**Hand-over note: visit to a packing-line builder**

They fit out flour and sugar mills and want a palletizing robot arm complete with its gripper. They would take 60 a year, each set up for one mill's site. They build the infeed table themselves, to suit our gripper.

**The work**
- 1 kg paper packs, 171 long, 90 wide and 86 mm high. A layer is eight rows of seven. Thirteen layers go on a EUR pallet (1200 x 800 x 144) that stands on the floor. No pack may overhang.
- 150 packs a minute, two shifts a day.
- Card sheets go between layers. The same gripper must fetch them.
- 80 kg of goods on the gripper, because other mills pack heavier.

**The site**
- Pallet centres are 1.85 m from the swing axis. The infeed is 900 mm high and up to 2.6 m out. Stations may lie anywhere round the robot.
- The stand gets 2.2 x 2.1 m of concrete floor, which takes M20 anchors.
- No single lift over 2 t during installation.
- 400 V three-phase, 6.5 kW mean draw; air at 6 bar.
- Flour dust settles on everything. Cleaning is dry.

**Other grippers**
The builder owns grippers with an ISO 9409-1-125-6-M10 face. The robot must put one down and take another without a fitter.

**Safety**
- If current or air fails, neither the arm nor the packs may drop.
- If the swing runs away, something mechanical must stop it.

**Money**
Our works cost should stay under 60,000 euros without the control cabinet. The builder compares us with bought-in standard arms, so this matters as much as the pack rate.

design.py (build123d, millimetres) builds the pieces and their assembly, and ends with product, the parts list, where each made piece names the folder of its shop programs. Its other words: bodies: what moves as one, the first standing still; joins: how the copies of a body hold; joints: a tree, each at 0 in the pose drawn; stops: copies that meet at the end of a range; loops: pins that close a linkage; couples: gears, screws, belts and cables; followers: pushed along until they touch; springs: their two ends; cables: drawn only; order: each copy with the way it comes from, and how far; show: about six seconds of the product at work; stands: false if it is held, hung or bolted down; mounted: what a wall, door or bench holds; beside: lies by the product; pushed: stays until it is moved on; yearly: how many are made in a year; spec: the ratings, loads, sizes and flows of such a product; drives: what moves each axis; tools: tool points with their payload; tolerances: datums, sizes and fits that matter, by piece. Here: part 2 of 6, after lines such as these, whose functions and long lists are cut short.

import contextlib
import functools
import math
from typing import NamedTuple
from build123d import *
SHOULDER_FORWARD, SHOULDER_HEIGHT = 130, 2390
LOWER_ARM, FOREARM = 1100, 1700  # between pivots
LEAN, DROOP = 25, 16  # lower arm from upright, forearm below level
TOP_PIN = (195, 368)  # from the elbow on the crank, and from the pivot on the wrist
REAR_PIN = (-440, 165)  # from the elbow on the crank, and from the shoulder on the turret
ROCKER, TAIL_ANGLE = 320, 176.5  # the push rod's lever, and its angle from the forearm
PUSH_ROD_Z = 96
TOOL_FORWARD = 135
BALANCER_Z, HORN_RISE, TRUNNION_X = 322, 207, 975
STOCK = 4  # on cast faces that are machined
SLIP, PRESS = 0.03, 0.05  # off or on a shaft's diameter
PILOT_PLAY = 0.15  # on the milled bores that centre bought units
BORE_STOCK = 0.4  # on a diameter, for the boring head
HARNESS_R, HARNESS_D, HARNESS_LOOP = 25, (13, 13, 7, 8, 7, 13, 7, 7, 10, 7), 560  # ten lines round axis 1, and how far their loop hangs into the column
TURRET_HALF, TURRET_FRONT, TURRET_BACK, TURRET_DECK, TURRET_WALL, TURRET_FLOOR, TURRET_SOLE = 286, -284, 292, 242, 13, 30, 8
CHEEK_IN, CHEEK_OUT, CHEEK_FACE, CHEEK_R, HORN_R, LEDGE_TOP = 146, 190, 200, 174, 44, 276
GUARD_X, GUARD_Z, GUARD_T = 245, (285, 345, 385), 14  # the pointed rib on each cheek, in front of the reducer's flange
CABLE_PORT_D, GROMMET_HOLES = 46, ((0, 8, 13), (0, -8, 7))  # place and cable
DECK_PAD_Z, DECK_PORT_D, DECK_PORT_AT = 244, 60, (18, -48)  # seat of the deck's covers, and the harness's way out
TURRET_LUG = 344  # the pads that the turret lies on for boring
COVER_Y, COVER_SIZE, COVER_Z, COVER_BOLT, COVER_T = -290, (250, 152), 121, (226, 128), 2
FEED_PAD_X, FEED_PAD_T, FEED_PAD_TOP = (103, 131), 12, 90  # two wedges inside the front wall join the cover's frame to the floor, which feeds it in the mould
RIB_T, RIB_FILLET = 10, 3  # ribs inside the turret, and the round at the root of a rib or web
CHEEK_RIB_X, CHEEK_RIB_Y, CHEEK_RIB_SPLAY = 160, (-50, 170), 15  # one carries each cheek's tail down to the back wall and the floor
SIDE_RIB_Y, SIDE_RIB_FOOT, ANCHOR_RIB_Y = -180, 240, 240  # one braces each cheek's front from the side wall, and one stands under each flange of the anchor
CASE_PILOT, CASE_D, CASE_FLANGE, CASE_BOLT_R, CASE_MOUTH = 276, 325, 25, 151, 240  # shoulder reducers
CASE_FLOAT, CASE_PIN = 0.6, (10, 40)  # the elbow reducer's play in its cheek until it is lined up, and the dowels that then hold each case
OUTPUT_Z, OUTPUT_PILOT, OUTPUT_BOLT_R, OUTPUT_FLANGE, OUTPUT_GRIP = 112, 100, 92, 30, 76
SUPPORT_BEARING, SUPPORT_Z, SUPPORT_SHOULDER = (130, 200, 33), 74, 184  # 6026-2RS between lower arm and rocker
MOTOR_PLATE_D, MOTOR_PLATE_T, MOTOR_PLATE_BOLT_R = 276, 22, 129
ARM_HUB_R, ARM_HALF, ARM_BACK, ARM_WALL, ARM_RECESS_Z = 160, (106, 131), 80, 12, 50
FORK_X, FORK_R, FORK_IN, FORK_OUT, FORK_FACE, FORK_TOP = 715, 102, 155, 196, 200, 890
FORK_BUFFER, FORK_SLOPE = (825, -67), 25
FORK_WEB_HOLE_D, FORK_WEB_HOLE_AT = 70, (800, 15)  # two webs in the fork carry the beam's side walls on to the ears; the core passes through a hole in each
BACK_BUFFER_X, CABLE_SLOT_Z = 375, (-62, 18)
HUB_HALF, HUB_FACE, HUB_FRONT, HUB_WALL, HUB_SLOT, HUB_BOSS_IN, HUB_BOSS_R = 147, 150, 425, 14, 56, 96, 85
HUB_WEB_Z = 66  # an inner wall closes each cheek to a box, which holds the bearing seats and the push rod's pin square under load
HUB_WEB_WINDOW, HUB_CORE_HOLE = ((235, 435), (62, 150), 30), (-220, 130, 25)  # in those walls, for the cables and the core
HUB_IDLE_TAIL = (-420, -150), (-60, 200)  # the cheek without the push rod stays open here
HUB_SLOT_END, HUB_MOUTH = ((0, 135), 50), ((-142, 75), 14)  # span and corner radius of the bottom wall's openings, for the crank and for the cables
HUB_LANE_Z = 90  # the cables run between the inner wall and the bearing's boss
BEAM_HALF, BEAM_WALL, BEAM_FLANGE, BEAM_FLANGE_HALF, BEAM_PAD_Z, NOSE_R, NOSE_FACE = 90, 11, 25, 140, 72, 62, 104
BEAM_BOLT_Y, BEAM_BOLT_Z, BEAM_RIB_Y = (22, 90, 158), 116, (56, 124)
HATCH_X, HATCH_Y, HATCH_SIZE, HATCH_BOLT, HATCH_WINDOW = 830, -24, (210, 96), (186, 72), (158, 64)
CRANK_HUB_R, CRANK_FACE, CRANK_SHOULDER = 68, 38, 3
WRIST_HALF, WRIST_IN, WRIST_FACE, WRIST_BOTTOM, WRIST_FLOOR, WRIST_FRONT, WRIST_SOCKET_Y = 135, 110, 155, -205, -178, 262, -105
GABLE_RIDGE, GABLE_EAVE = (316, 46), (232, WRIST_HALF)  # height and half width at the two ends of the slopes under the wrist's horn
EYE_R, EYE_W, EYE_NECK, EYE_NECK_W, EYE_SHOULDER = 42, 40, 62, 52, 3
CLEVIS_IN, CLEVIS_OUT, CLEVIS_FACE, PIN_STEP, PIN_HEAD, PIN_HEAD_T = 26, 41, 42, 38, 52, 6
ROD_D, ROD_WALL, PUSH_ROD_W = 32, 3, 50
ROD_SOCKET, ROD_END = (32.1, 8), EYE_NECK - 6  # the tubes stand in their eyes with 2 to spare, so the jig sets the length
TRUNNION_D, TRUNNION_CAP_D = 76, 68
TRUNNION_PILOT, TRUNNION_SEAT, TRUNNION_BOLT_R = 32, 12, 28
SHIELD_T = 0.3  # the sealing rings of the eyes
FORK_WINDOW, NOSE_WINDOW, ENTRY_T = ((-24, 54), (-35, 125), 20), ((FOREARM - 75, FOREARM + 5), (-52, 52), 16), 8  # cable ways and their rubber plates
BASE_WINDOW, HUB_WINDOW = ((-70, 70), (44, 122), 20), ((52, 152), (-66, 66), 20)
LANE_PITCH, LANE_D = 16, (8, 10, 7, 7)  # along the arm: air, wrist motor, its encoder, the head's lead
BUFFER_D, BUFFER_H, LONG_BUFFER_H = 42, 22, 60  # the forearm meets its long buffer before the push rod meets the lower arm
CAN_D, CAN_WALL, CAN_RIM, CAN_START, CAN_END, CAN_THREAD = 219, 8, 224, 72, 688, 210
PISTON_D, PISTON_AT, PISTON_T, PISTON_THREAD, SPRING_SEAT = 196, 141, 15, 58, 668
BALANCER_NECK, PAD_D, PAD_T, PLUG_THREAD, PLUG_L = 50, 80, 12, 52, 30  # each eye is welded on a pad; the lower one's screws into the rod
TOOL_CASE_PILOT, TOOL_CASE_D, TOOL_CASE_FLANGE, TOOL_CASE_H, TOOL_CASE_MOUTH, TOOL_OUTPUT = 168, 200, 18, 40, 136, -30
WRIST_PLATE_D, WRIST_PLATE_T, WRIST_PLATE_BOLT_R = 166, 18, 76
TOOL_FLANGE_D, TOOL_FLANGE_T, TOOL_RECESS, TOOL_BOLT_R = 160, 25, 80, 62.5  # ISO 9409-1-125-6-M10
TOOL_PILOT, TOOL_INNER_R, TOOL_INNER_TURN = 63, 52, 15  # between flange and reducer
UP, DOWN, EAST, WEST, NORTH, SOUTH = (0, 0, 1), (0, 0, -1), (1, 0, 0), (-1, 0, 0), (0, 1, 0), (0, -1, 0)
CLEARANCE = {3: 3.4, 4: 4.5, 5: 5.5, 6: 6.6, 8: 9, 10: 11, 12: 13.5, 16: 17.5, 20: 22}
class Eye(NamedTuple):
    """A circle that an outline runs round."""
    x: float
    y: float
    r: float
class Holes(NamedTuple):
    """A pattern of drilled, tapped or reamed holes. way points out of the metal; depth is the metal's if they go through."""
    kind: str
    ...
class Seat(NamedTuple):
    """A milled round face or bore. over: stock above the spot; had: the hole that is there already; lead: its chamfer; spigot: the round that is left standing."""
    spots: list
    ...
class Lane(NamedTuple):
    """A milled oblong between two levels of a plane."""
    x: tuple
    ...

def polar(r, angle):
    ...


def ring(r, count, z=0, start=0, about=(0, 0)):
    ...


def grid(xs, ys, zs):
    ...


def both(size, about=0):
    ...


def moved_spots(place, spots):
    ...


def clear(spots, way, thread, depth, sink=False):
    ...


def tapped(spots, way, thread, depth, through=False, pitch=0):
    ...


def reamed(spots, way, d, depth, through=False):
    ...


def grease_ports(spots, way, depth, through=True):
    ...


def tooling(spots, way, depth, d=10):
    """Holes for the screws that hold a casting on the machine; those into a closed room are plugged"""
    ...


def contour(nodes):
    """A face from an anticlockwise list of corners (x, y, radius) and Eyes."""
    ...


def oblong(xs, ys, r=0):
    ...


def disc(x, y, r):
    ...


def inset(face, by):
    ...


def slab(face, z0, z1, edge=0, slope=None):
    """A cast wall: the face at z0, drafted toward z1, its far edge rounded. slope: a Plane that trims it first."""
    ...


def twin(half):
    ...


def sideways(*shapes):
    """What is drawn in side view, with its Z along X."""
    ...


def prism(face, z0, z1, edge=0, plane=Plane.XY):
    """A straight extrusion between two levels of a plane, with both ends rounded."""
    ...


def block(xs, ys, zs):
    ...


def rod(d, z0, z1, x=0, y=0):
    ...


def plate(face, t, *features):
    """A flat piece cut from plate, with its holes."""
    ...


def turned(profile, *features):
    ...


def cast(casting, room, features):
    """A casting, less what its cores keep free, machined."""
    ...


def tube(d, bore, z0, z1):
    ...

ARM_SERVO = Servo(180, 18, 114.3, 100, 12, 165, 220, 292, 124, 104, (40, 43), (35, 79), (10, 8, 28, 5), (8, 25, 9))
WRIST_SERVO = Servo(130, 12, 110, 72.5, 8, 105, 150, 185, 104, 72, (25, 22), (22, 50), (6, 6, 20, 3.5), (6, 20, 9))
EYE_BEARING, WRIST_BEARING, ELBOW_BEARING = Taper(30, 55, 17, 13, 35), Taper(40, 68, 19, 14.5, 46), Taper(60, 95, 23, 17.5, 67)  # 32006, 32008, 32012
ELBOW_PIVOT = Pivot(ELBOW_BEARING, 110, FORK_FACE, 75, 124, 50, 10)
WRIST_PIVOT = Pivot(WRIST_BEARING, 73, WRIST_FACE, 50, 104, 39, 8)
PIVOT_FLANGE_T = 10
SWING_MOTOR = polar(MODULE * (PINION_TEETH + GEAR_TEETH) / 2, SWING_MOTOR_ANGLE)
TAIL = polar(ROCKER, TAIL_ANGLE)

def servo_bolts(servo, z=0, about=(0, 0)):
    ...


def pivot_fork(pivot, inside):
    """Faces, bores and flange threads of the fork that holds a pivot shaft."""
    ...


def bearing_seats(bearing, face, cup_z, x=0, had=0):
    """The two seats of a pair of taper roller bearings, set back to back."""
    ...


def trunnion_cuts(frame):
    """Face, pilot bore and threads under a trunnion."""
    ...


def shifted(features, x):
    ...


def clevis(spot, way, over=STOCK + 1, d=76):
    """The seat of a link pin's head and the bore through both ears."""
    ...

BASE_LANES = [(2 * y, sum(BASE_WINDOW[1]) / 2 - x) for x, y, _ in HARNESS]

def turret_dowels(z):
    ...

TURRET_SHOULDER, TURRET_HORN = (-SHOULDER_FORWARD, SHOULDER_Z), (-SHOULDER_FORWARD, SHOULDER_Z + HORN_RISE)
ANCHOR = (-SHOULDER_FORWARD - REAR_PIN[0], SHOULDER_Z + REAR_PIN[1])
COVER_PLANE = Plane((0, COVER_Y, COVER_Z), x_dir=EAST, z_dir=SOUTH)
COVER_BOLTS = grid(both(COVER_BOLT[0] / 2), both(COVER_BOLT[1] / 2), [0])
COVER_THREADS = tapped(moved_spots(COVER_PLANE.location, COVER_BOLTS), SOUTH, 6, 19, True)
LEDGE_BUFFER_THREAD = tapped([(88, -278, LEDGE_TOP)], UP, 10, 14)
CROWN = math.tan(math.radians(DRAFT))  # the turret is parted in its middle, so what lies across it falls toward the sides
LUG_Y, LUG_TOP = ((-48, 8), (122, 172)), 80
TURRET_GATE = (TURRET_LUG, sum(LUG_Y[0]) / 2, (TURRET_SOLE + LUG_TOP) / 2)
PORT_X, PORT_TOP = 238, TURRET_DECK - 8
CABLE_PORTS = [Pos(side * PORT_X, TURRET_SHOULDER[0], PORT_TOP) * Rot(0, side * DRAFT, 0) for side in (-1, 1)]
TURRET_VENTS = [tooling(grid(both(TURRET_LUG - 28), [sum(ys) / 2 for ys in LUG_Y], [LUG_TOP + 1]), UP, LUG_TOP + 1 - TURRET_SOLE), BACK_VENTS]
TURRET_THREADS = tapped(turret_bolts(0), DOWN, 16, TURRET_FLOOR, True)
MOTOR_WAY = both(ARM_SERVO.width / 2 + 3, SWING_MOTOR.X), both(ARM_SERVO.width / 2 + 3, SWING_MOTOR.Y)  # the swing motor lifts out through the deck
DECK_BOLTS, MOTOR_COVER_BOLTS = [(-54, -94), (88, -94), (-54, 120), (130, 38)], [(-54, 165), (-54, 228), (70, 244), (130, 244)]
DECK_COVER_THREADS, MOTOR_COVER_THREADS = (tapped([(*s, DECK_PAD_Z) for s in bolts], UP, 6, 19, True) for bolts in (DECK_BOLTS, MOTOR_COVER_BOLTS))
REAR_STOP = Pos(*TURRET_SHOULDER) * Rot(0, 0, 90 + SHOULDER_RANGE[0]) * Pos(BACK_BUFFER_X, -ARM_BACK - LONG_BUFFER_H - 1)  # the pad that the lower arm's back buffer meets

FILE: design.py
# The shoulder's reducer sits in an H7 bore and sets the axis. The boring head can't span the cheeks, so the elbow's reducer floats in its bore: the links, hanging in the crane,
# line it up through the ball bearing, its screws are drawn, and the dowel holes are reamed through case and cheek together
def cheek_cuts(side):
    way, (y, z) = (side, 0, 0), TURRET_SHOULDER
    centre = [(side * CHEEK_FACE, y, z)]
    bolts, pins = ([(side * CHEEK_FACE, a, b) for a, b, _ in ring(CASE_BOLT_R, count, 0, start, (y, z))] for count, start in ((16, 11.25), (2, 0)))
    return [Seat(centre, way, 2 * CHEEK_R + 4, over=STOCK + 1, had=CASE_PILOT - 10), *trunnion_cuts(horn_seat(side)),
            Seat(centre, way, CASE_PILOT + CASE_FLOAT * (side < 0), CHEEK_FACE - CHEEK_IN + 1, had=CASE_PILOT - 10, lead=1, fit=True), tapped(bolts, way, 12, 25),
            reamed(pins, way, CASE_PIN[0], CASE_PIN[1] - CASE_FLANGE + 2)]


def horn_seat(side):
    return Plane((side * CHEEK_FACE, *TURRET_HORN), x_dir=NORTH, z_dir=(side, 0, 0))


ANCHOR_FACE = Lane((-CLEVIS_FACE - 22, -CLEVIS_FACE), both(50, -ANCHOR[1]), ANCHOR[0] + 32, ANCHOR[0] - 32, Plane((0, 0, 0), x_dir=EAST, z_dir=NORTH))
ANCHOR_TOP, TURRET_TOP = ANCHOR[1] + EYE_R, TURRET_HORN[1] + HORN_R  # upside down, the casting stands on its horns and on two stubs, which are milled off afterwards
STUB_CUT = Lane(both(CLEVIS_OUT + 12), (-TURRET_TOP - 12, -ANCHOR_TOP - 0.5), ANCHOR[0] + 12, ANCHOR[0] - 12, ANCHOR_FACE.plane)
TURRET_CUTS = [*TURRET_VENTS, STUB_CUT, Seat([(0, 0, 0)], DOWN, 580, over=STOCK + 1, had=450), Seat([TURRET_GATE], EAST, 56, over=STOCK + 2), *cheek_cuts(1), *cheek_cuts(-1),
               ANCHOR_FACE, clevis((0, *ANCHOR), WEST)[1], TURRET_THREADS, reamed(turret_dowels(0), DOWN, 16, 21), COVER_THREADS, LEDGE_BUFFER_THREAD, DECK_COVER_THREADS, MOTOR_COVER_THREADS]


def turret_box(wall, floor, edge):
    """The turret's box with its sloping shoulders, or the room in it."""
    a, f, b, top = TURRET_HALF, TURRET_FRONT, TURRET_BACK, TURRET_DECK - wall
    side = [(200, f + 200 * CROWN, 24), (a, -205, 24), (a, 150, 24), (150, b - 150 * CROWN, 24)]
    plan = contour([(-100, f - 100 * CROWN), *side, (-100, b + 100 * CROWN)])
    with BuildPart() as half:
        add(slab(inset(plan, wall) if wall else plan, floor, TURRET_DECK + 10))
        add(prism(contour([(0, -50), (330, -50), (330, top - 82 - wall / 4), (196, top - 196 * CROWN, 20), (0, top)]), -400, 400, plane=Plane.XZ), mode=Mode.INTERSECT)
        roof = half.faces().filter_by(lambda face: face.normal_at().Z > 0.5)
        fillet([e for face in roof for e in face.edges() if sum(e in other.edges() for other in roof) == 1 and e.center().X > 1], edge)
        mirror(about=Plane.YZ)
    return half.part


@functools.cache
def turret_casting():
    (y, z), (ay, az) = TURRET_SHOULDER, ANCHOR
    front, under = y - CHEEK_R, LEDGE_TOP - 25
    cheek = contour([(-270, 225), (105, 225), Eye(y, z, CHEEK_R), Eye(*TURRET_HORN, HORN_R), Eye(y, z + 0.01, CHEEK_R), (front, under, 10), (-270, under)])
    pad_foot = tuple((REAR_STOP * Pos(-BUFFER_D / 2, 0)).position)[:2]
    pylon = contour([(243, 225), (280, 100), (335, 250, 150), Eye(ay, az, EYE_R), (*pad_foot, 6), (243, 480, 60)])
    with BuildPart() as turret:
        add(turret_box(0, TURRET_SOLE, 9))
        add(sideways(*twin(slab(cheek, CHEEK_IN, CHEEK_OUT))))
        for centre, r in ((TURRET_SHOULDER, CHEEK_R - 4), (TURRET_HORN, HORN_R - 2)):
            add(sideways(*twin(slab(disc(*centre, r), CHEEK_OUT - 1, CHEEK_FACE + STOCK))))
        add(sideways(*twin(slab(disc(y, z, CASE_PILOT / 2 - 4.5), CHEEK_FACE + STOCK, CHEEK_IN))), mode=Mode.SUBTRACT)
        add(prism(contour([(-270, 232), (-250, 232), (-250, LEDGE_TOP, 6), (front, LEDGE_TOP), (front, under, 10), (-270, under)]), -CHEEK_IN, CHEEK_IN, plane=Plane.YZ))  # ledge
        add(prism(contour([(-276, 204), (-276, under + 5), (front + 4, under + 5)]), -8, 8, plane=Plane.YZ))  # rib under the ledge
        add(sideways(*twin(slab(pylon, 0, CLEVIS_OUT, 4))))  # anchor of the rear rod
        add(sideways(*twin(slab(oblong(both(9, ay), (az, TURRET_TOP), 3), 0, CLEVIS_OUT - 6))))
        add(sideways(slab(disc(ay, az, 30), -CLEVIS_OUT, -CLEVIS_FACE - STOCK)))
        add(prism(oblong(both(COVER_SIZE[0] / 2 + 4), both(COVER_SIZE[1] / 2 + 4), 12), -14, 0, plane=COVER_PLANE))
        add(prism(oblong((-66, CHEEK_IN), (-105, 254)), TURRET_DECK - 10, DECK_PAD_Z))  # seat of the deck's covers
        for ys in LUG_Y:
            add(sideways(*twin(slab(oblong(both((ys[1] - ys[0]) / 2 + 2, sum(ys) / 2), (-10, LUG_TOP + 2), 10), 240, TURRET_LUG))))
        add(sideways(*twin(slab(oblong((TURRET_FRONT + 7, -215), (66, 90), 8), 170, 270, 5))))  # front lugs
        low, tip, high = GUARD_Z
        point = prism(contour([(0, low), (CHEEK_OUT, low), (GUARD_X + 4, tip, 12), (CHEEK_OUT, high), (0, high)]), -400, 400, plane=Plane.XZ)
        guard = sideways(slab(oblong((front - GUARD_T + 4, front + 4), (low, high), 3), CHEEK_IN, GUARD_X + 5))[0] & point
        add([guard, guard.mirror(Plane.YZ)])
        port_pad = oblong(both(CABLE_PORT_D / 2 + 11, y), (170, PORT_TOP + (PORT_X - CHEEK_OUT + 5) * CROWN), 4)
        add(sideways(*twin(slab(port_pad, CHEEK_OUT - 5, PORT_X + CABLE_PORT_D / 2 + 9, 2))))
        split(bisect_by=Plane.XY.offset(TURRET_SOLE))
        add(slab(disc(0, 0, 282), TURRET_SOLE, -STOCK))
    return turret.part


def turret_ribs():
    """One side's ribs: along the cheek to the back wall, across it to the side wall, and under the anchor."""
    (tip, foot), low, high = CHEEK_RIB_Y, TURRET_FLOOR - RIB_T, TURRET_DECK
    splay = Pos(CHEEK_RIB_X, 0) * Rot(0, 0, -CHEEK_RIB_SPLAY)
    return [splay * prism(contour([(tip, high), (foot, low), (TURRET_BACK, low), (TURRET_BACK, high)]), *both(RIB_T / 2), RIB_FILLET, Plane.YZ),
            prism(contour([(CHEEK_IN - TURRET_WALL, high), (SIDE_RIB_FOOT, low), (TURRET_HALF, low), (TURRET_HALF, high)]), *both(RIB_T / 2, -SIDE_RIB_Y), RIB_FILLET, Plane.XZ),
            prism(oblong((ANCHOR_RIB_Y, TURRET_BACK), (low, high)), CLEVIS_OUT - RIB_T, CLEVIS_OUT, RIB_FILLET, Plane.YZ)]


@functools.cache
def turret_room():
    pad = [tuple((REAR_STOP * Pos(x, 0)).position)[:2] for x in (-BUFFER_D, BUFFER_D / 2 - 2)]
    with BuildPart() as room:
        add(turret_box(TURRET_WALL, TURRET_FLOOR, 5))
        add([side for rib in turret_ribs() for side in (rib, rib.mirror(Plane.YZ))], mode=Mode.SUBTRACT)
        fillet(room.edges(Select.NEW), RIB_FILLET)
        inside = TURRET_FRONT + TURRET_WALL + FEED_PAD_X[1] * CROWN
        feed_pad = prism(contour([(TURRET_FRONT, TURRET_FLOOR), (inside + FEED_PAD_T, TURRET_FLOOR), (inside, FEED_PAD_TOP), (TURRET_FRONT, FEED_PAD_TOP)]), *FEED_PAD_X, plane=Plane.YZ)
        add([feed_pad, feed_pad.mirror(Plane.YZ)], mode=Mode.SUBTRACT)
        add(rod(464, -30, TURRET_FLOOR + 1))
        add(prism(oblong(*MOTOR_WAY, 16), -30, DECK_PAD_Z + 6))
        add(prism(oblong((MOTOR_WAY[0][0], 80), (-85, 80), 16), TURRET_DECK - 30, DECK_PAD_Z + 6))  # cable way
        add(prism(oblong(both(COVER_BOLT[0] / 2 - 12), both(COVER_BOLT[1] / 2 - 6), 14), -30, 10, plane=COVER_PLANE))
        add(prism(contour([pad[0], (*pad[1], 3), (260, 480, 60), (260, TURRET_DECK + 4, 10), (TURRET_BACK, TURRET_DECK + 4, 10), (TURRET_BACK, 90), (370, 90), (370, TURRET_TOP + 12), (pad[0][0], TURRET_TOP + 12)]),
                  -CLEVIS_IN, CLEVIS_IN, plane=Plane.YZ))
        add([port * rod(CABLE_PORT_D, -70, 6) for port in CABLE_PORTS])
    return room.part


def make_turret():
    return cast(turret_casting(), turret_room(), TURRET_CUTS)


def front_cover_face():
    return oblong(both(COVER_SIZE[0] / 2), both(COVER_SIZE[1] / 2), 10) - [disc(x, y, CLEARANCE[6] / 2) for x, y, _ in COVER_BOLTS]


def make_front_cover():
    return plate(front_cover_face(), COVER_T)


def deck_plate_face(outline, bolts):
    """One of the two covers of the deck, which meet round the swing motor's cap"""
    return contour(outline) - disc(SWING_MOTOR.X, SWING_MOTOR.Y, ARM_SERVO.cap / 2 + 0.3) - [disc(*s, CLEARANCE[6] / 2) for s in bolts]


def deck_cover_face():
    left, right, joint = -64, CHEEK_IN - 1, SWING_MOTOR.Y - 0.1
    return deck_plate_face([(left, -103, 6), (98, -103, 6), (98, 28, 6), (right, 28, 6), (right, joint), (left, joint)], DECK_BOLTS) - disc(*DECK_PORT_AT, DECK_PORT_D / 2)


def motor_cover_face():
    left, right, joint = -64, CHEEK_IN - 1, SWING_MOTOR.Y + 0.1
    return deck_plate_face([(left, joint), (right, joint), (right, 253, 6), (CLEVIS_OUT + 3, 253, 3), (CLEVIS_OUT + 3, 241, 3), (left, 241, 6)], MOTOR_COVER_BOLTS)


def make_deck_cover():
    return plate(deck_cover_face(), COVER_T)


def make_motor_cover():
    return plate(motor_cover_face(), COVER_T)


def motor_plate_profile(d, t, mouth, servo, seal):
    """Spigot for the reducer below; seats for the shaft seal and the motor's pilot above."""
    lip, seat = servo.neck[0] / 2 + 3, t - 5 - seal[2]
    return [(lip, -5, 0.5), ((mouth - SLIP) / 2, -5, 1), ((mouth - SLIP) / 2, 0), (d / 2, 0, 0.5), (d / 2, t, 1.5), (servo.pilot / 2, t, 0.5), (servo.pilot / 2, t - 5),
            (seal[1] / 2, t - 5, 0.5), (seal[1] / 2, seat), (lip, seat)]


ARM_SEAL, WRIST_SEAL = (40, 62, 7), (25, 40, 7)
MOTOR_PLATE = motor_plate_profile(MOTOR_PLATE_D, MOTOR_PLATE_T, CASE_MOUTH, ARM_SERVO, ARM_SEAL)
MOTOR_PLATE_HOLES = [clear(ring(MOTOR_PLATE_BOLT_R, 8, MOTOR_PLATE_T, 22.5), UP, 8, MOTOR_PLATE_T), tapped(servo_bolts(ARM_SERVO, MOTOR_PLATE_T), UP, 12, MOTOR_PLATE_T + 5, True),
                     grease_ports(ring(106, 2, MOTOR_PLATE_T, 90), UP, MOTOR_PLATE_T + 5)]


def make_motor_plate():
    return turned(MOTOR_PLATE, *MOTOR_PLATE_HOLES)


# ================================================================ lower arm and rocker
def output_cuts(side, depth, stock=0):
    """Where a shoulder reducer's carrier seats on its link, in an H7 pilot. stock: left in the pilot for another set-up."""
    way, centre = (0, 0, side), [(0, 0, side * OUTPUT_Z)]
    return [Seat(centre, way, 256, over=STOCK + 1, had=OUTPUT_PILOT - 10), Seat(centre, way, OUTPUT_PILOT - stock, depth, had=OUTPUT_PILOT - 10, lead=1, fit=not stock),
            tapped(ring(OUTPUT_BOLT_R, 12, side * OUTPUT_Z, 15), way, 16, OUTPUT_FLANGE, True)]


FORK_NORMAL = tuple(polar(1, FORK_SLOPE - 90))
FORK_BUFFER_THREAD = tapped([(*FORK_BUFFER, 0)], FORK_NORMAL, 10, 13, True)
BACK_BUFFER_THREAD = tapped([(BACK_BUFFER_X, ARM_BACK, 0)], NORTH, 10, ARM_WALL + 1, True)
BOX_VENTS = [tooling(spots, (0, 0, side), 16) for side in (1, -1) for spots in ([(540, -30, side * (ARM_HALF[1] - 5.5))], [(790, 30, side * FORK_OUT)])]
ARM_VENTS = BOX_VENTS + [tooling(grid([1025], both(74), [side * FORK_OUT]), (0, 0, side), FORK_OUT - FORK_IN) for side in (1, -1)]
ELBOW_FORK = shifted(pivot_fork(ELBOW_PIVOT, FORK_IN), LOWER_ARM)
SUPPORT_SEAT = [Seat([(0, 0, SUPPORT_Z)], UP, SUPPORT_BEARING[1] + 44, over=STOCK + 1, had=SUPPORT_SHOULDER),
                Seat([(0, 0, SUPPORT_Z)], UP, SUPPORT_BEARING[1] + SLIP, SUPPORT_BEARING[2] + 1, had=SUPPORT_SHOULDER, lead=1, fit=True)]  # the outer ring floats


def ear_seat(side):
    return Plane((TRUNNION_X, 0, side * FORK_FACE), x_dir=NORTH, z_dir=(0, 0, side))


LOWER_ARM_CUTS = [*ARM_VENTS, *output_cuts(-1, 10), *SUPPORT_SEAT, *trunnion_cuts(ear_seat(1)), *trunnion_cuts(ear_seat(-1)), *ELBOW_FORK, FORK_BUFFER_THREAD, BACK_BUFFER_THREAD]


def arm_beam(wall=0, end=FORK_X + 15):
    """Half of the box beam, which widens toward the fork."""
    face = contour([Eye(0, 0, ARM_HUB_R), (end + wall, 2 - FORK_R, 16), (end + wall, ARM_BACK, 16), (270, ARM_BACK, 300)])
    side = Plane((0, 0, ARM_HALF[0] - wall), z_dir=(ARM_HALF[0] - ARM_HALF[1], 0, FORK_X))
    return slab(inset(face, wall) if wall else face, 0, ARM_HALF[1] + 10, 3 if wall else 11, side)


def rocker_recess():
    return contour([Eye(0, 0, 138), (150, -38, 60), (362, 82, 20), (362, 200, 20), (-190, 200, 20), (-190, -20, 20), (-142, -20, 14)])


@functools.cache
def lower_arm_casting():
    with BuildPart() as arm:
        add(twin(arm_beam(end=FORK_X + 40)))
        add(twin(slab(contour([(FORK_X, -FORK_R, 14), Eye(LOWER_ARM, 0, FORK_R), (FORK_X, FORK_R, 14)]), 0, FORK_OUT, 8)))
        for x, r in ((LOWER_ARM, ELBOW_PIVOT.flange / 2 + 5), (TRUNNION_X, TRUNNION_D / 2 + 3)):
            add(twin(slab(disc(x, 0, r), FORK_OUT - 1, FORK_FACE + STOCK)))
        add(slab(disc(0, 0, 124), -90, -OUTPUT_Z - STOCK))
        add(slab(rocker_recess(), ARM_HALF[1], ARM_RECESS_Z, 6), mode=Mode.SUBTRACT)  # room for the rocker
        add(slab(disc(0, 0, SUPPORT_BEARING[1] / 2 + 18), ARM_RECESS_Z, SUPPORT_Z + STOCK))
    return arm.part


@functools.cache
def lower_arm_room():
    along = lambda x: (x, FORK_BUFFER[1] + (x - FORK_BUFFER[0]) * math.tan(math.radians(FORK_SLOPE)))
    with BuildPart() as gap:
        add(prism(contour([along(730), (730, -120), (1220, -120), (1220, 120), (830, 120), (FORK_TOP, 68, 15), (*along(FORK_TOP), 15)]), -FORK_IN, FORK_IN))
        add(prism(contour([along(FORK_TOP - 20), (*along(945), 10), (945, 34, 10), (FORK_TOP - 20, 72)]), -FORK_IN - 1, -45), mode=Mode.SUBTRACT)  # gusset of the near ear
    web = contour([(FORK_X + 14, ARM_HALF[1] - ARM_WALL), (FORK_TOP - 13, FORK_IN - ARM_WALL), (FORK_TOP - 13, FORK_IN), (FORK_X + 14, ARM_HALF[1])])
    webs = twin(prism(web, -FORK_R, FORK_R, plane=Plane.XZ))
    with BuildPart() as fork:
        add(prism(contour([(FORK_X + 14, -86, 8), (752, -86, 10), (FORK_TOP - 13, -28, 10), (FORK_TOP - 13, 62, 10), (848, 86, 10), (FORK_X + 14, 86, 8)]), 13 - FORK_OUT, FORK_OUT - 13))
        add(webs, mode=Mode.SUBTRACT)
        fillet(fork.edges().filter_by(Axis.Z, reverse=True).filter_by_position(Axis.Z, -FORK_IN - 1, FORK_IN + 1), RIB_FILLET)
        add(rod(FORK_WEB_HOLE_D, -FORK_IN, FORK_IN, *FORK_WEB_HOLE_AT))
    with BuildPart() as room:
        add(twin(arm_beam(ARM_WALL, FORK_X + 30)))
        add(rod(2 * ARM_HUB_R - 6, -OUTPUT_Z, OUTPUT_FLANGE - OUTPUT_Z), mode=Mode.SUBTRACT)
        add(prism(inset(rocker_recess(), -ARM_WALL), ARM_RECESS_Z - ARM_WALL, 2 * ARM_HALF[1]), mode=Mode.SUBTRACT)
        add(fork.part)
        add(rod(SUPPORT_BEARING[1] + 24, SUPPORT_Z - SUPPORT_BEARING[2] - ARM_WALL, ARM_RECESS_Z), mode=Mode.SUBTRACT)
        add([rod(OUTPUT_PILOT - 10, -OUTPUT_Z - 20, 0), rod(SUPPORT_SHOULDER, 0, SUPPORT_Z + 20)])
        add(prism(contour([(0, 0), tuple(polar(190, 92))[:2], (-190, 190), (-190, -180), tuple(polar(190, 250))[:2]]), *CABLE_SLOT_Z))  # cable slot under the hub
        add(prism(oblong(*FORK_WINDOW), FORK_TOP - 30, FORK_TOP + 5, plane=Plane.YZ))
        add(prism(contour([(850, -26, 8), (932, 2, 8), (932, 26, 8), (850, 64, 8)]), 13 - FORK_OUT, -58, 5) - block((FORK_X, 950), (-50, 100), (-FORK_OUT, ARM_WALL - FORK_IN)) - webs)  # hollow of the gusset
        add(gap.part)
    return room.part


def make_lower_arm():
    return cast(lower_arm_casting(), lower_arm_room(), LOWER_ARM_CUTS)


ROCKER_VENTS = tooling(grid([176], both(24), [PUSH_ROD_Z + CLEVIS_OUT]), UP, 2 * CLEVIS_OUT)
SPIGOT_END = [(0, 0, SUPPORT_Z - SUPPORT_BEARING[2])]
ROCKER_BORE = Seat(SPIGOT_END, DOWN, OUTPUT_PILOT, OUTPUT_Z - SPIGOT_END[0][2] + 1, had=OUTPUT_PILOT - BORE_STOCK, fit=True)  # finished right through, in line with the spigot
ROCKER_CUTS = [ROCKER_VENTS, *output_cuts(1, ROCKER_BORE.depth + 1, BORE_STOCK), ROCKER_BORE, *clevis((ROCKER, 0, PUSH_ROD_Z), UP),
               Seat(SPIGOT_END, DOWN, SUPPORT_BEARING[0] + 20, over=STOCK + 1, had=OUTPUT_PILOT - 10),
               Seat(SPIGOT_END, DOWN, SUPPORT_BEARING[0] + 40, SUPPORT_BEARING[2], lead=1, fit=True, spigot=SUPPORT_BEARING[0] + SLIP)]


@functools.cache
def rocker_casting():
    """The elbow's lever at the shoulder. Its spigot carries the lower arm's other side, so both reducers share the load"""
    whole = contour([Eye(0, 0, 122), (135, -60, 60), Eye(ROCKER, 0, EYE_R), (135, 60, 60)])
    ear = contour([(150, -56, 12), Eye(ROCKER, 0, EYE_R - 1), (150, 56, 12)])
    with BuildPart() as rocker:
        add(slab(whole, PUSH_ROD_Z, OUTPUT_Z - OUTPUT_FLANGE, 5))
        add(slab(ear, PUSH_ROD_Z, PUSH_ROD_Z - CLEVIS_OUT, 5))
        add(slab(disc(0, 0, SUPPORT_BEARING[0] / 2 + 6), OUTPUT_Z - OUTPUT_FLANGE, SPIGOT_END[0][2] - STOCK))
        add(slab(whole, PUSH_ROD_Z, OUTPUT_Z - 2))
        add(slab(disc(0, 0, 119), OUTPUT_Z - 2, OUTPUT_Z + STOCK))
        add(slab(ear, OUTPUT_Z - 2, PUSH_ROD_Z + CLEVIS_OUT, 5))
        add(slab(disc(ROCKER, 0, 30), PUSH_ROD_Z + CLEVIS_OUT, PUSH_ROD_Z + CLEVIS_FACE + STOCK))
    return rocker.part


@functools.cache
def rocker_room():
    with BuildPart() as room:
        add(rod(OUTPUT_PILOT - 10, SPIGOT_END[0][2] - 14, OUTPUT_Z + 14))
        add(prism(contour([(158, -72), (390, -72), (390, 72), (215, 72), (198, -30, 40)]), PUSH_ROD_Z - CLEVIS_IN, PUSH_ROD_Z + CLEVIS_IN))
    return room.part


def make_rocker():
    return cast(rocker_casting(), rocker_room(), ROCKER_CUTS)

# ================================================================ crank, forearm and wrist
CRANK_VENTS = tooling([(-200, 160, 12), (30, 190, 12)], UP, 24)
REAR_CLEVIS = Pos(*REAR_PIN) * Rot(0, 0, -8)
ELBOW_SHOULDER, NOSE_SHOULDER = ELBOW_BEARING.d - 11, WRIST_BEARING.d - 9  # the bores between two bearing seats
CRANK_CUTS = [CRANK_VENTS, *(Seat([(0, 0, side * CRANK_FACE)], (0, 0, side), 2 * CRANK_HUB_R + 10, over=STOCK + 1, had=ELBOW_SHOULDER) for side in (1, -1)),
              *bearing_seats(ELBOW_BEARING, CRANK_FACE, CRANK_SHOULDER, had=ELBOW_SHOULDER), *clevis((*TOP_PIN, 0), DOWN), *clevis((*REAR_PIN, 0), DOWN)]


@functools.cache
def crank_casting():
    with BuildPart() as crank:
        add(twin(slab(contour([Eye(0, 0, 56), (170, 300, 10), (125, 318, 30), (0, 236, 200), Eye(*REAR_PIN, 34), (-110, 73, 100)]), 0, 12, 5)))
        add(twin(slab(contour([Eye(0, 0, 60), Eye(*TOP_PIN, EYE_R - 4)]), 0, 32, 8)))
        add(twin(slab(contour([(88, 214, 14), (150, 164, 14), Eye(*TOP_PIN, EYE_R)]), 0, CLEVIS_OUT, 6)))
        add(twin(slab(REAR_CLEVIS * contour([Eye(0, 0, EYE_R), (150, -38, 14), (150, 50, 14)]), 0, CLEVIS_OUT, 6)))
        add(twin(slab(disc(0, 0, CRANK_HUB_R), 0, CRANK_FACE + STOCK)))
        add([slab(disc(*pin, 30), -CLEVIS_OUT, -CLEVIS_FACE - STOCK) for pin in (TOP_PIN, REAR_PIN)])
    return crank.part


@functools.cache
def crank_room():
    tx, ty = TOP_PIN
    with BuildPart() as room:
        add(rod(ELBOW_SHOULDER, -CRANK_FACE - 14, CRANK_FACE + 14))
        add(prism(contour([(tx - 22, 175), (tx + 55, 175), (tx + 55, ty + 55), (tx - 55, ty + 55), (tx - 50, ty - 25, 30), (tx - 32, ty - 70, 60)]), -CLEVIS_IN, CLEVIS_IN))
        with Locations(Rot(0, 0, math.degrees(math.atan2(ty, tx)))):
            add(prism(oblong((88, 380), (-70, 24), 20), -19, 19, 5))  # the post is a channel
        add(prism(REAR_CLEVIS * contour([(-55, -55), (148, -55), (122, -25, 30), (122, 90), (-55, 90)]), -CLEVIS_IN, CLEVIS_IN))
    return room.part


def make_crank():
    return cast(crank_casting(), crank_room(), CRANK_CUTS)


def beam_bolts(x):
    return grid([x], BEAM_BOLT_Y, both(BEAM_BOLT_Z))


def beam_dowels(x):
    return [(x, BEAM_RIB_Y[0], BEAM_BOLT_Z), (x, BEAM_RIB_Y[1], -BEAM_BOLT_Z)]


HUB_VENTS = [tooling(grid((250, -220), [125], [side * HUB_HALF]), (0, 0, side), HUB_WALL) for side in (1, -1)]
HUB_THREADS = tapped(beam_bolts(HUB_FRONT), EAST, 16, 28, True)
HUB_CUTS = [*HUB_VENTS, *(Seat([(0, 0, side * HUB_FACE)], (0, 0, side), 150, over=STOCK + 1) for side in (1, -1)),
            *bearing_seats(ELBOW_BEARING, HUB_FACE, ELBOW_PIVOT.cup_z),
            *(Lane((HUB_FRONT, HUB_FRONT + 22), (-30, 208), side * HUB_FACE, side * (BEAM_PAD_Z - 2)) for side in (1, -1)),
            *clevis((TAIL.X, TAIL.Y, PUSH_ROD_Z), UP, 10, PIN_HEAD + 6), HUB_THREADS, reamed(beam_dowels(HUB_FRONT), EAST, 12, 16)]


def hub_outline(corner=16):
    front = HUB_FRONT + STOCK + 2
    return contour([(front, -14, corner), (front, 192, corner), (-244, 190, 30), (-380, 130, 30), Eye(TAIL.X, TAIL.Y, 58), (-112, -30, 40), Eye(0, 0, HUB_BOSS_R + 2), (104, -14, 24)])


@functools.cache
def forearm_hub_casting():
    with BuildPart() as hub:
        add(twin(slab(hub_outline(), 0, HUB_HALF, 10)))
        add(twin(slab(disc(0, 0, 70), HUB_HALF, HUB_FACE + STOCK)))
    return hub.part


@functools.cache
def forearm_hub_room():
    wall_x, inner, hollow = HUB_FRONT - 28, HUB_HALF - HUB_WALL, inset(hub_outline(24), HUB_WALL + 1)
    with BuildPart() as room:
        add([prism(hollow, -HUB_SLOT, HUB_SLOT, 5), *twin(prism(hollow, HUB_WEB_Z, inner, 5))])
        add([prism(window, -HUB_WEB_Z - 1, HUB_WEB_Z + 1) for window in (oblong(*HUB_WEB_WINDOW), disc(*HUB_CORE_HOLE))])
        add(prism(hollow & oblong(*HUB_IDLE_TAIL), -inner, 0, 5))
        add(block((wall_x, 500), (-50, 250), both(200)), mode=Mode.SUBTRACT)
        add(block((-420, -150), (-60, 88), (HUB_SLOT, 200)), mode=Mode.SUBTRACT)  # clevis of the push rod
        add(prism(contour([(-400, -110), (60, -110), (60, 10), (wall_x, 10), (wall_x, 168), (450, 168), (450, 210), (-400, 210)]), -HUB_SLOT, HUB_SLOT))  # slot for the crank
        add(prism(oblong(HUB_SLOT_END[0], both(HUB_SLOT), HUB_SLOT_END[1]), -10, 110, plane=Plane.XZ))
        add([rod(2 * HUB_BOSS_R + 10, side * HUB_BOSS_IN, side * 200) for side in (1, -1)], mode=Mode.SUBTRACT)
        add(rod(ELBOW_SHOULDER, 12 - HUB_FACE, HUB_FACE - 12))
        add(prism(contour([(-400, -60), (-128, -60), (-165, -30, 20), (-165, TAIL.Y + 52, 20), (TAIL.X - 30, TAIL.Y + 52, 30), (-400, TAIL.Y + 20)]), PUSH_ROD_Z - CLEVIS_IN, PUSH_ROD_Z + CLEVIS_IN))
        add(rod(PIN_HEAD + 6, -HUB_HALF - 10, -inner + 1, TAIL.X, TAIL.Y))  # way in for the pin's cap
        add(block((HUB_FRONT - 3, 450), (-30, 208), both(BEAM_PAD_Z)))
        add(prism(oblong(*HUB_WINDOW), wall_x - 5, 450, plane=Plane.YZ))
        add(prism(oblong(HUB_MOUTH[0], (HUB_WEB_Z, HUB_BOSS_IN), HUB_MOUTH[1]), -10, 110, plane=Plane.XZ))  # the cables come in here and curl round the elbow's shaft
    return room.part


def make_forearm_hub():
    return cast(forearm_hub_casting(), forearm_hub_room(), HUB_CUTS)


HATCH_PLANE = Plane((HATCH_X, HATCH_Y, 0), x_dir=EAST, z_dir=SOUTH)
HATCH_BOLTS = grid(both(HATCH_BOLT[0] / 2), both(HATCH_BOLT[1] / 2), [0])
HATCH_THREADS = tapped(moved_spots(HATCH_PLANE.location, HATCH_BOLTS), SOUTH, 6, 12)
BEAM_VENTS = [tooling([(x, y, side * BEAM_HALF) for x, y in ((680, 58), (680, 96), (680, 134), (1560, 28), (1560, -32))], (0, 0, side), BEAM_WALL) for side in (1, -1)]
BEAM_HOLES = clear(beam_bolts(HUB_FRONT), WEST, 16, BEAM_FLANGE)
BEAM_CUTS = [*BEAM_VENTS, *(Seat([(FOREARM, 0, side * NOSE_FACE)], (0, 0, side), 2 * NOSE_R, over=STOCK + 1) for side in (1, -1)),
             *bearing_seats(WRIST_BEARING, NOSE_FACE, WRIST_PIVOT.cup_z, FOREARM),
             *(lane for side in (1, -1) for lane in (
                 Lane((HUB_FRONT - 12, HUB_FRONT + BEAM_FLANGE + 14), (-28, 206), side * (BEAM_FLANGE_HALF + STOCK + 1), side * BEAM_FLANGE_HALF),
                 Lane((HUB_FRONT - 22, HUB_FRONT), (-28, 206), side * BEAM_FLANGE_HALF, side * (BEAM_PAD_Z - 2)),
                 *(Lane((HUB_FRONT + BEAM_FLANGE, HUB_FRONT + BEAM_FLANGE + 22), both(26, y), side * BEAM_FLANGE_HALF, side * (BEAM_BOLT_Z - 17)) for y in BEAM_BOLT_Y))),
             BEAM_HOLES, reamed(beam_dowels(HUB_FRONT), WEST, 12, 16), HATCH_THREADS]


def beam_outline(root, corner=14):
    return contour([(root, -8, corner), (490, -8, 60), (660, 20, 300), (1590, -72, 120), Eye(FOREARM, 0, NOSE_R), (1610, 59, 300), (620, 165, 200), (500, 187, 60), (root, 187, corner)])


@functools.cache
def forearm_beam_casting():
    back = HUB_FRONT + BEAM_FLANGE + STOCK + 1
    with BuildPart() as beam:
        add(twin(slab(beam_outline(HUB_FRONT), 0, BEAM_HALF, 10)))
        add(twin(slab(oblong((HUB_FRONT - STOCK - 2, back), (-12, 190), 10), 0, BEAM_FLANGE_HALF + STOCK)))
        for y in BEAM_RIB_Y:
            add(twin(slab(oblong((back - 10, 640), both(7, y), 4), BEAM_HALF - 2, BEAM_FLANGE_HALF, slope=Plane((back, 0, BEAM_FLANGE_HALF - 6), z_dir=(1, 0, 3.6)))))
        add(twin(slab(disc(FOREARM, 0, NOSE_R - 10), BEAM_HALF, NOSE_FACE + STOCK)))
        add(prism(oblong(both(HATCH_SIZE[0] / 2 + 4), both(HATCH_SIZE[1] / 2 + 4), 14), -42, 0, plane=HATCH_PLANE))
    return beam.part


@functools.cache
def forearm_beam_room():
    inner = BEAM_HALF - BEAM_WALL
    with BuildPart() as room:
        add(prism(inset(beam_outline(HUB_FRONT, 20), BEAM_WALL + 1), -inner, inner, 5))
        add(block((HUB_FRONT, HUB_FRONT + BEAM_FLANGE), (-20, 200), both(100)), mode=Mode.SUBTRACT)
        add(block((HUB_FRONT, 660), (156, 200), both(36)), mode=Mode.SUBTRACT)
        add([rod(2 * NOSE_R - 14, side * (WRIST_PIVOT.cup_z - 12), side * 100, FOREARM) for side in (1, -1)], mode=Mode.SUBTRACT)
        add(rod(NOSE_SHOULDER, 12 - NOSE_FACE, NOSE_FACE - 12, FOREARM))
        add(block((400, HUB_FRONT + 3), (-30, 208), both(BEAM_PAD_Z)))
        add(prism(oblong((52, 148), both(66), 20), 400, HUB_FRONT + BEAM_FLANGE + 5, plane=Plane.YZ))
        add(block((400, 640), (168, 208), both(24)))  # groove for the top rod
        add(prism(oblong(both(HATCH_WINDOW[0] / 2), both(HATCH_WINDOW[1] / 2), 14), -60, 15, plane=HATCH_PLANE))
        add(prism(oblong(*NOSE_WINDOW), -80, -30, plane=Plane.XZ))  # the cables' way out
    return room.part


def make_forearm_beam():
    return cast(forearm_beam_casting(), forearm_beam_room(), BEAM_CUTS)


def hatch_cover_face():
    return oblong(both(HATCH_SIZE[0] / 2), both(HATCH_SIZE[1] / 2), 10) - [disc(x, y, CLEARANCE[6] / 2) for x, y, _ in HATCH_BOLTS]


def make_hatch_cover():
    return plate(hatch_cover_face(), COVER_T)


LANES = [(LANE_PITCH * (k % 2), LANE_PITCH * (k // 2)) for k in range(len(LANE_D))]
FORK_LANES = [(b - 5, HUB_LANE_Z - a) for a, b in LANES]
HUB_LANES = [(94 + b, 50 - a) for a, b in LANES]
NOSE_LANES = [(FOREARM - 45 + b, LANE_PITCH * (1.5 - k)) for k, (_, b) in enumerate(LANES)]
FELT_T, FELT_BACK, FELT_SQUEEZE = 8, (4, 2), (0.75, 0.9)  # rings on the inner side of the elbow's and the wrist's bearings


def entry_face(window, lanes, sizes=LANE_D):
    """A rubber plate that is squeezed into a cable way and grips the cables. A knife slits it to take them"""
    return inset(oblong(*window), -0.5) - [disc(*lane, d / 2) for lane, d in zip(lanes, sizes)]


def base_entry_face():
    return entry_face(BASE_WINDOW, BASE_LANES, HARNESS_D)


def hub_entry_face():
    return entry_face(HUB_WINDOW, HUB_LANES)


def fork_entry_face():
    return entry_face(FORK_WINDOW, FORK_LANES)


def nose_entry_face():
    return entry_face(NOSE_WINDOW, NOSE_LANES)


def elbow_felt_face():
    return disc(0, 0, ELBOW_SHOULDER / 2 + FELT_SQUEEZE[0]) - disc(0, 0, ELBOW_PIVOT.step / 2)


def wrist_felt_face():
    return disc(0, 0, NOSE_SHOULDER / 2 + FELT_SQUEEZE[1]) - disc(0, 0, WRIST_BEARING.abutment / 2)


def make_base_cable_entry():
    return plate(base_entry_face(), ENTRY_T)


def make_hub_cable_entry():
    return plate(hub_entry_face(), ENTRY_T)


def make_fork_cable_entry():
    return plate(fork_entry_face(), ENTRY_T)


def make_nose_cable_entry():
    return plate(nose_entry_face(), ENTRY_T)


def make_elbow_felt_ring():
    return plate(elbow_felt_face(), FELT_T)


def make_wrist_felt_ring():
    return plate(wrist_felt_face(), FELT_T)


TOOL_PLANE = Plane((TOOL_FORWARD, WRIST_BOTTOM, 0), x_dir=EAST, z_dir=NORTH)
TOOL_CASE_BOLTS = ring(92, 12, 0, 15)
WRIST_THREADS = tapped(moved_spots(TOOL_PLANE.location, TOOL_CASE_BOLTS), SOUTH, 8, 20)
WRIST_SOCKET = tapped([(WRIST_FRONT, WRIST_SOCKET_Y, 0)], EAST, 32, 14, True, 1.5)
WRIST_AIR = tapped(grid([WRIST_FRONT], [WRIST_SOCKET_Y + 4], both(62)), EAST, 16, 14, True, 1.5)
WRIST_VENTS = [tooling(grid([50], [WRIST_BOTTOM], both(94)), SOUTH, WRIST_FLOOR - WRIST_BOTTOM),
               *(tooling([(TOOL_FORWARD, -160, side * WRIST_HALF), (150, 120, side * WRIST_HALF)], (0, 0, side), WRIST_HALF - WRIST_IN) for side in (1, -1))]
WRIST_FORK = pivot_fork(WRIST_PIVOT, WRIST_IN)
WRIST_CUTS = [*WRIST_VENTS, Seat([tuple(TOOL_PLANE.origin)], SOUTH, 216, over=STOCK + 1, had=TOOL_CASE_PILOT - 10),
              Seat([tuple(TOOL_PLANE.origin)], SOUTH, TOOL_CASE_PILOT + PILOT_PLAY, WRIST_FLOOR - WRIST_BOTTOM + 1, had=TOOL_CASE_PILOT - 10, lead=1, fit=True),
              *WRIST_FORK, *clevis((*TOP_PIN, 0), DOWN, d=68), WRIST_THREADS, WRIST_SOCKET, WRIST_AIR,
              tapped(grid([236], (169, 186, 226), both(78)), EAST, 8, 12), tapped(grid([WRIST_FRONT], [-146], (-88, -30, 30, 88)), EAST, 8, 14, True)]  # for the user's hose clamps


@functools.cache
def wrist_casting():
    outline = contour([(22, -201, 24), (238, -201, 24), (WRIST_FRONT + 5, -160, 20), (WRIST_FRONT + 5, -58, 14), (224, -22, 50), (206, 62, 240), (236, 165, 80), (236, 345),
                       (160, 345), (108, 238, 60), Eye(0, 0, 66), (22, -112, 50)])
    with BuildPart() as half:
        add(slab(outline, 0, WRIST_HALF + 5))
        add(prism(contour([(-300, -1), (322, -1), GABLE_RIDGE, (*GABLE_EAVE, 40), (-300, WRIST_HALF)]), -100, 300, plane=Plane.YZ), mode=Mode.INTERSECT)
        sides = half.faces().filter_by(lambda f: f.normal_at().Z > 0.1)
        fillet([e for f in sides for e in f.edges() if sum(e in g.edges() for g in sides) == 1 and e.center().Z > 5], 7)
        add(slab(contour([(140, 290, 10), (235, 290, 10), Eye(*TOP_PIN, EYE_R)]), 0, CLEVIS_OUT, 6))
        add(slab(disc(0, 0, 58), WRIST_HALF, WRIST_FACE + STOCK))
    with BuildPart() as wrist:
        add(twin(half.part))
        add(slab(disc(*TOP_PIN, 30), -CLEVIS_OUT, -CLEVIS_FACE - STOCK))
        add(prism(disc(0, 0, TOOL_CASE_D / 2 + 2), -STOCK, 20, plane=TOOL_PLANE))
    return wrist.part


@functools.cache
def wrist_room():
    tx, ty = TOP_PIN
    with BuildPart() as room:
        add(prism(contour([(-80, -122), (36, -122), (36, WRIST_FLOOR, 8), (228, WRIST_FLOOR, 8), (WRIST_FRONT - 14, -154, 8), (WRIST_FRONT - 14, -76, 6), (208, -76), (208, -62), (285, -62), (285, 150),
                           (214, 150), (204, 226, 14), (-80, 226)]), -WRIST_IN, WRIST_IN, 4))
        add(prism(contour([(118, 220), (206, 220), (216, 298, 8), (200, 298, 8), (140, 265, 10)]), -WRIST_IN, WRIST_IN)
            & prism(contour([(210, -WRIST_IN), (234, -WRIST_IN), (300, -40), (300, 40), (234, WRIST_IN), (210, WRIST_IN)]), 0, 300, plane=Plane.YZ))  # hollow of the gable
        add(block((WRIST_FRONT, 285), (-180, -50), both(WRIST_HALF + 5)))
        add(block((WRIST_FRONT - 3, 285), (-180, WRIST_SOCKET_Y - 29), both(WRIST_HALF + 5)))  # step under the connector panel
        add(prism(disc(0, 0, TOOL_CASE_PILOT / 2 - 5), -20, 40, plane=TOOL_PLANE))
        add(prism(contour([(70, 245), (tx + 5, ty - 54, 40), (255, ty - 54), (255, ty + 55), (70, ty + 55)]), -CLEVIS_IN, CLEVIS_IN))
    return room.part


def make_wrist():
    return cast(wrist_casting(), wrist_room(), WRIST_CUTS)


WRIST_PLATE = motor_plate_profile(WRIST_PLATE_D, WRIST_PLATE_T, TOOL_CASE_MOUTH, WRIST_SERVO, WRIST_SEAL)
WRIST_PLATE_HOLES = [clear(ring(WRIST_PLATE_BOLT_R, 4, WRIST_PLATE_T), UP, 6, WRIST_PLATE_T), tapped(servo_bolts(WRIST_SERVO, WRIST_PLATE_T), UP, 8, WRIST_PLATE_T + 5, True)]
TOOL_FLANGE = [(14, 8), (TOOL_RECESS / 2, 8), (TOOL_RECESS / 2, 0, 1), (TOOL_FLANGE_D / 2, 0, 1), (TOOL_FLANGE_D / 2, TOOL_FLANGE_T, 1), (TOOL_PILOT / 2, TOOL_FLANGE_T, 1),
               (TOOL_PILOT / 2, TOOL_FLANGE_T - 6), (14, TOOL_FLANGE_T - 6)]
TOOL_FLANGE_HOLES = [Seat(ring(TOOL_INNER_R, 6, 0, TOOL_INNER_TURN), DOWN, 18, 11), clear(ring(TOOL_INNER_R, 6, 11, TOOL_INNER_TURN), DOWN, 10, TOOL_FLANGE_T - 11),
                     tapped(ring(TOOL_BOLT_R, 6, 0, 30), DOWN, 10, TOOL_FLANGE_T, True), reamed([(TOOL_BOLT_R, 0, 0)], DOWN, 10, 12)]


def make_wrist_motor_plate():
    return turned(WRIST_PLATE, *WRIST_PLATE_HOLES)


def make_tool_flange():
    return turned(TOOL_FLANGE, *TOOL_FLANGE_HOLES)


# ================================================================ rods, pins and shafts
EYE_BORE = EYE_BEARING.d - 7
CONE_Z = EYE_SHOULDER + EYE_BEARING.width + SHIELD_T
TUBE_SOCKET = Seat([(EYE_NECK, 0, EYE_W / 2)], EAST, *ROD_SOCKET, over=1)
PUSH_ROD_VENTS = tooling(grid((80, LOWER_ARM - 80), [0], [EYE_W]), UP, EYE_W)


def eye_cuts(x):
    """Bore and bearing seats of an eye that lies on z = 0."""
    return [Holes("drill", [(x, 0, EYE_W)], UP, EYE_BORE, EYE_W, True),
            *(s._replace(spots=moved_spots(Pos(0, 0, EYE_W / 2), s.spots)) for s in bearing_seats(EYE_BEARING, EYE_W / 2, EYE_SHOULDER, x, EYE_BORE))]


def grease_way(x):
    """Thread for a nipple on top of an eye, and its channel to the room between the bearings."""
    top = [(x, EYE_R, EYE_W / 2)]
    return [grease_ports(top, NORTH, 7, False), Holes("drill", top, NORTH, 3, EYE_R - EYE_BORE / 2, True)]


def rod_eye_face():
    return contour([Eye(0, 0, EYE_R), (46, -EYE_NECK_W / 2, 14), (EYE_NECK, -EYE_NECK_W / 2), (EYE_NECK, EYE_NECK_W / 2), (46, EYE_NECK_W / 2, 14)])


def balancer_eye_face():
    return contour([Eye(0, 0, EYE_R), (BALANCER_NECK, -EYE_NECK_W / 2), (BALANCER_NECK, EYE_NECK_W / 2)])


def push_rod_face():
    w = PUSH_ROD_W / 2
    return contour([Eye(0, 0, EYE_R), (60, -w, 50), (LOWER_ARM - 60, -w, 50), Eye(LOWER_ARM, 0, EYE_R), (LOWER_ARM - 60, w, 50), (60, w, 50)])


def make_rod_eye():
    return plate(rod_eye_face(), EYE_W, TUBE_SOCKET, *eye_cuts(0), *grease_way(0))


def make_balancer_eye():
    return plate(balancer_eye_face(), EYE_W, *eye_cuts(0), *grease_way(0))


def make_push_rod():
    return plate(push_rod_face(), EYE_W, *eye_cuts(0), *eye_cuts(LOWER_ARM), *grease_way(0), *grease_way(LOWER_ARM), PUSH_ROD_VENTS)


def make_rear_rod():
    return tube(ROD_D, ROD_D - 2 * ROD_WALL, ROD_END, LOWER_ARM - ROD_END)


def make_top_rod():
    return tube(ROD_D, ROD_D - 2 * ROD_WALL, ROD_END, FOREARM - ROD_END)


def shaft_profile(bore, step, flange, cone_z, face, t, end, fit):
    """A flanged shaft: its step clamps the near cone, and its far end takes the cap."""
    return [(0, -end), (bore / 2, -end, 1), (bore / 2, cone_z), ((step + fit) / 2, cone_z, 1), ((step + fit) / 2, face), (flange / 2, face, 0.5), (flange / 2, face + t, 2), (0, face + t)]


def cap_profile(bore, step, flange, cone_z, face, t, end):
    """The sleeve that an M12 countersunk screw, at 80 N m, draws on to the solid stack of cones and spacers."""
    hole, top = CLEARANCE[12] / 2, face + 1 + t
    return [(bore / 2 + SLIP / 2, cone_z, 0.5), ((step - SLIP) / 2, cone_z, 1), ((step - SLIP) / 2, face + 1), (flange / 2, face + 1, 0.5), (flange / 2, top, 2), (hole, top, hole),
            (hole, end + 2), (bore / 2 + SLIP / 2, end + 2)]


def spacer_profile(bearing, z):
    """It stands between the small ends of two cones."""
    bore, r = bearing.bore / 2 + 0.05, bearing.abutment / 2
    return [(bore, -z, 0.3), (r, -z, 0.3), (r, z, 0.3), (bore, z, 0.3)]


def pivot_sizes(pivot):
    return pivot.bearing.bore, pivot.step, pivot.flange, pivot.cone_z, pivot.face, PIVOT_FLANGE_T, pivot.face - 5


PIN_SIZES = EYE_BEARING.bore, PIN_STEP, PIN_HEAD, CONE_Z, CLEVIS_FACE, PIN_HEAD_T, CLEVIS_FACE - 9
LINK_PIN, PIN_CAP = shaft_profile(*PIN_SIZES, PRESS), cap_profile(*PIN_SIZES)
ELBOW_SHAFT, ELBOW_CAP = shaft_profile(*pivot_sizes(ELBOW_PIVOT), -SLIP), cap_profile(*pivot_sizes(ELBOW_PIVOT))
WRIST_SHAFT, WRIST_CAP = shaft_profile(*pivot_sizes(WRIST_PIVOT), -SLIP), cap_profile(*pivot_sizes(WRIST_PIVOT))
# Each spacer is ground to its measured pair of bearings, for 1.5 kN of preload; the screw's force passes through it, not through the rollers
EYE_SPACER, CRANK_SPACER, WRIST_SPACER = spacer_profile(EYE_BEARING, EYE_SHOULDER), spacer_profile(ELBOW_BEARING, CRANK_SHOULDER), spacer_profile(WRIST_BEARING, WRIST_PIVOT.cup_z)
SPACER_Z = CRANK_SHOULDER + ELBOW_BEARING.width
# The forearm's pair: the gap between its cones is gauged in the hub, and the crank's preloaded stack with a micrometer. Each elbow spacer is then ground to half of
# the difference, less 0.08, which springs the hub's cheeks for 4.5 kN of preload. All spacers leave the lathe 0.8 long for this
ELBOW_SPACER = [(ELBOW_BEARING.bore / 2 + 0.05, SPACER_Z, 0.5), (ELBOW_PIVOT.step / 2, SPACER_Z, 1.5), (ELBOW_PIVOT.step / 2, ELBOW_PIVOT.cup_z - FELT_BACK[0], 0.5),
                (ELBOW_BEARING.abutment / 2, ELBOW_PIVOT.cup_z - FELT_BACK[0]), (ELBOW_BEARING.abutment / 2, ELBOW_PIVOT.cup_z, 0.3), (ELBOW_BEARING.bore / 2 + 0.05, ELBOW_PIVOT.cup_z, 0.5)]
TRUNNION_REACH = BALANCER_Z - FORK_FACE
TRUNNION_END, BARREL_END = TRUNNION_REACH + CONE_Z - 0.5, TRUNNION_REACH - CONE_Z - 3
TRUNNION = [(0, -TRUNNION_SEAT), ((TRUNNION_PILOT - SLIP) / 2, -TRUNNION_SEAT, 1), ((TRUNNION_PILOT - SLIP) / 2, 0), (TRUNNION_D / 2, 0, 0.5), (TRUNNION_D / 2, BARREL_END, 0.5),
            (PIN_STEP / 2, BARREL_END), (PIN_STEP / 2, TRUNNION_REACH - CONE_Z), (EYE_BEARING.bore / 2, TRUNNION_REACH - CONE_Z), (EYE_BEARING.bore / 2, TRUNNION_END, 1), (0, TRUNNION_END)]
TRUNNION_CAP_T = 13
TRUNNION_CAP = [(CLEARANCE[12] / 2, 0), (PIN_STEP / 2, 0), (PIN_STEP / 2, 2), (TRUNNION_CAP_D / 2, 2, 0.5), (TRUNNION_CAP_D / 2, TRUNNION_CAP_T, 3),
                (CLEARANCE[12] / 2, TRUNNION_CAP_T, CLEARANCE[12] / 2)]
TRUNNION_THREAD = tapped([(0, 0, TRUNNION_END)], UP, 12, 26)
# Six M10 of class 12.9, at 40 kN each, keep the trunnion's face shut up to 2700 N m; the springs put 2050 N m on it
TRUNNION_HOLES = [Seat(ring(TRUNNION_BOLT_R, 6, BARREL_END), UP, 17, 11), clear(ring(TRUNNION_BOLT_R, 6, BARREL_END - 11), UP, 10, BARREL_END - 11)]


def end_thread(profile):
    return tapped([(0, 0, profile[0][1])], DOWN, 12, 24)


def flange_holes(pivot):
    return clear(ring(pivot.bolt_r, 6, pivot.face + PIVOT_FLANGE_T), UP, 8, PIVOT_FLANGE_T, sink=True)


def make_link_pin():
    return turned(LINK_PIN, end_thread(LINK_PIN))


def make_pin_cap():
    return turned(PIN_CAP)


def make_elbow_shaft():
    return turned(ELBOW_SHAFT, end_thread(ELBOW_SHAFT), flange_holes(ELBOW_PIVOT))


def make_elbow_cap():
    return turned(ELBOW_CAP)


def make_elbow_spacer():
    return turned(ELBOW_SPACER)


def make_eye_spacer():
    return turned(EYE_SPACER)


def make_crank_spacer():
    return turned(CRANK_SPACER)


def make_wrist_spacer():
    return turned(WRIST_SPACER)


def make_wrist_shaft():
    return turned(WRIST_SHAFT, end_thread(WRIST_SHAFT), flange_holes(WRIST_PIVOT))


def make_wrist_cap():
    return turned(WRIST_CAP)


def make_trunnion():
    return turned(TRUNNION, TRUNNION_THREAD, *TRUNNION_HOLES)


def make_trunnion_cap():
    return turned(TRUNNION_CAP)


# ================================================================ balancers
SHOULDER = Vector(SHOULDER_FORWARD, SHOULDER_HEIGHT)
UPPER_EYE, LOWER_EYE = SHOULDER + polar(TRUNNION_X, 90 - LEAN), SHOULDER + Vector(0, HORN_RISE)
BALANCER_L = (UPPER_EYE - LOWER_EYE).length
CAN_BORE, CAN_PITCH, PISTON_PITCH = CAN_D - 2 * CAN_WALL, 3, 2
SPRING_START, PULL_ROD_END = PISTON_AT + PISTON_T, BALANCER_L - BALANCER_NECK - PAD_T
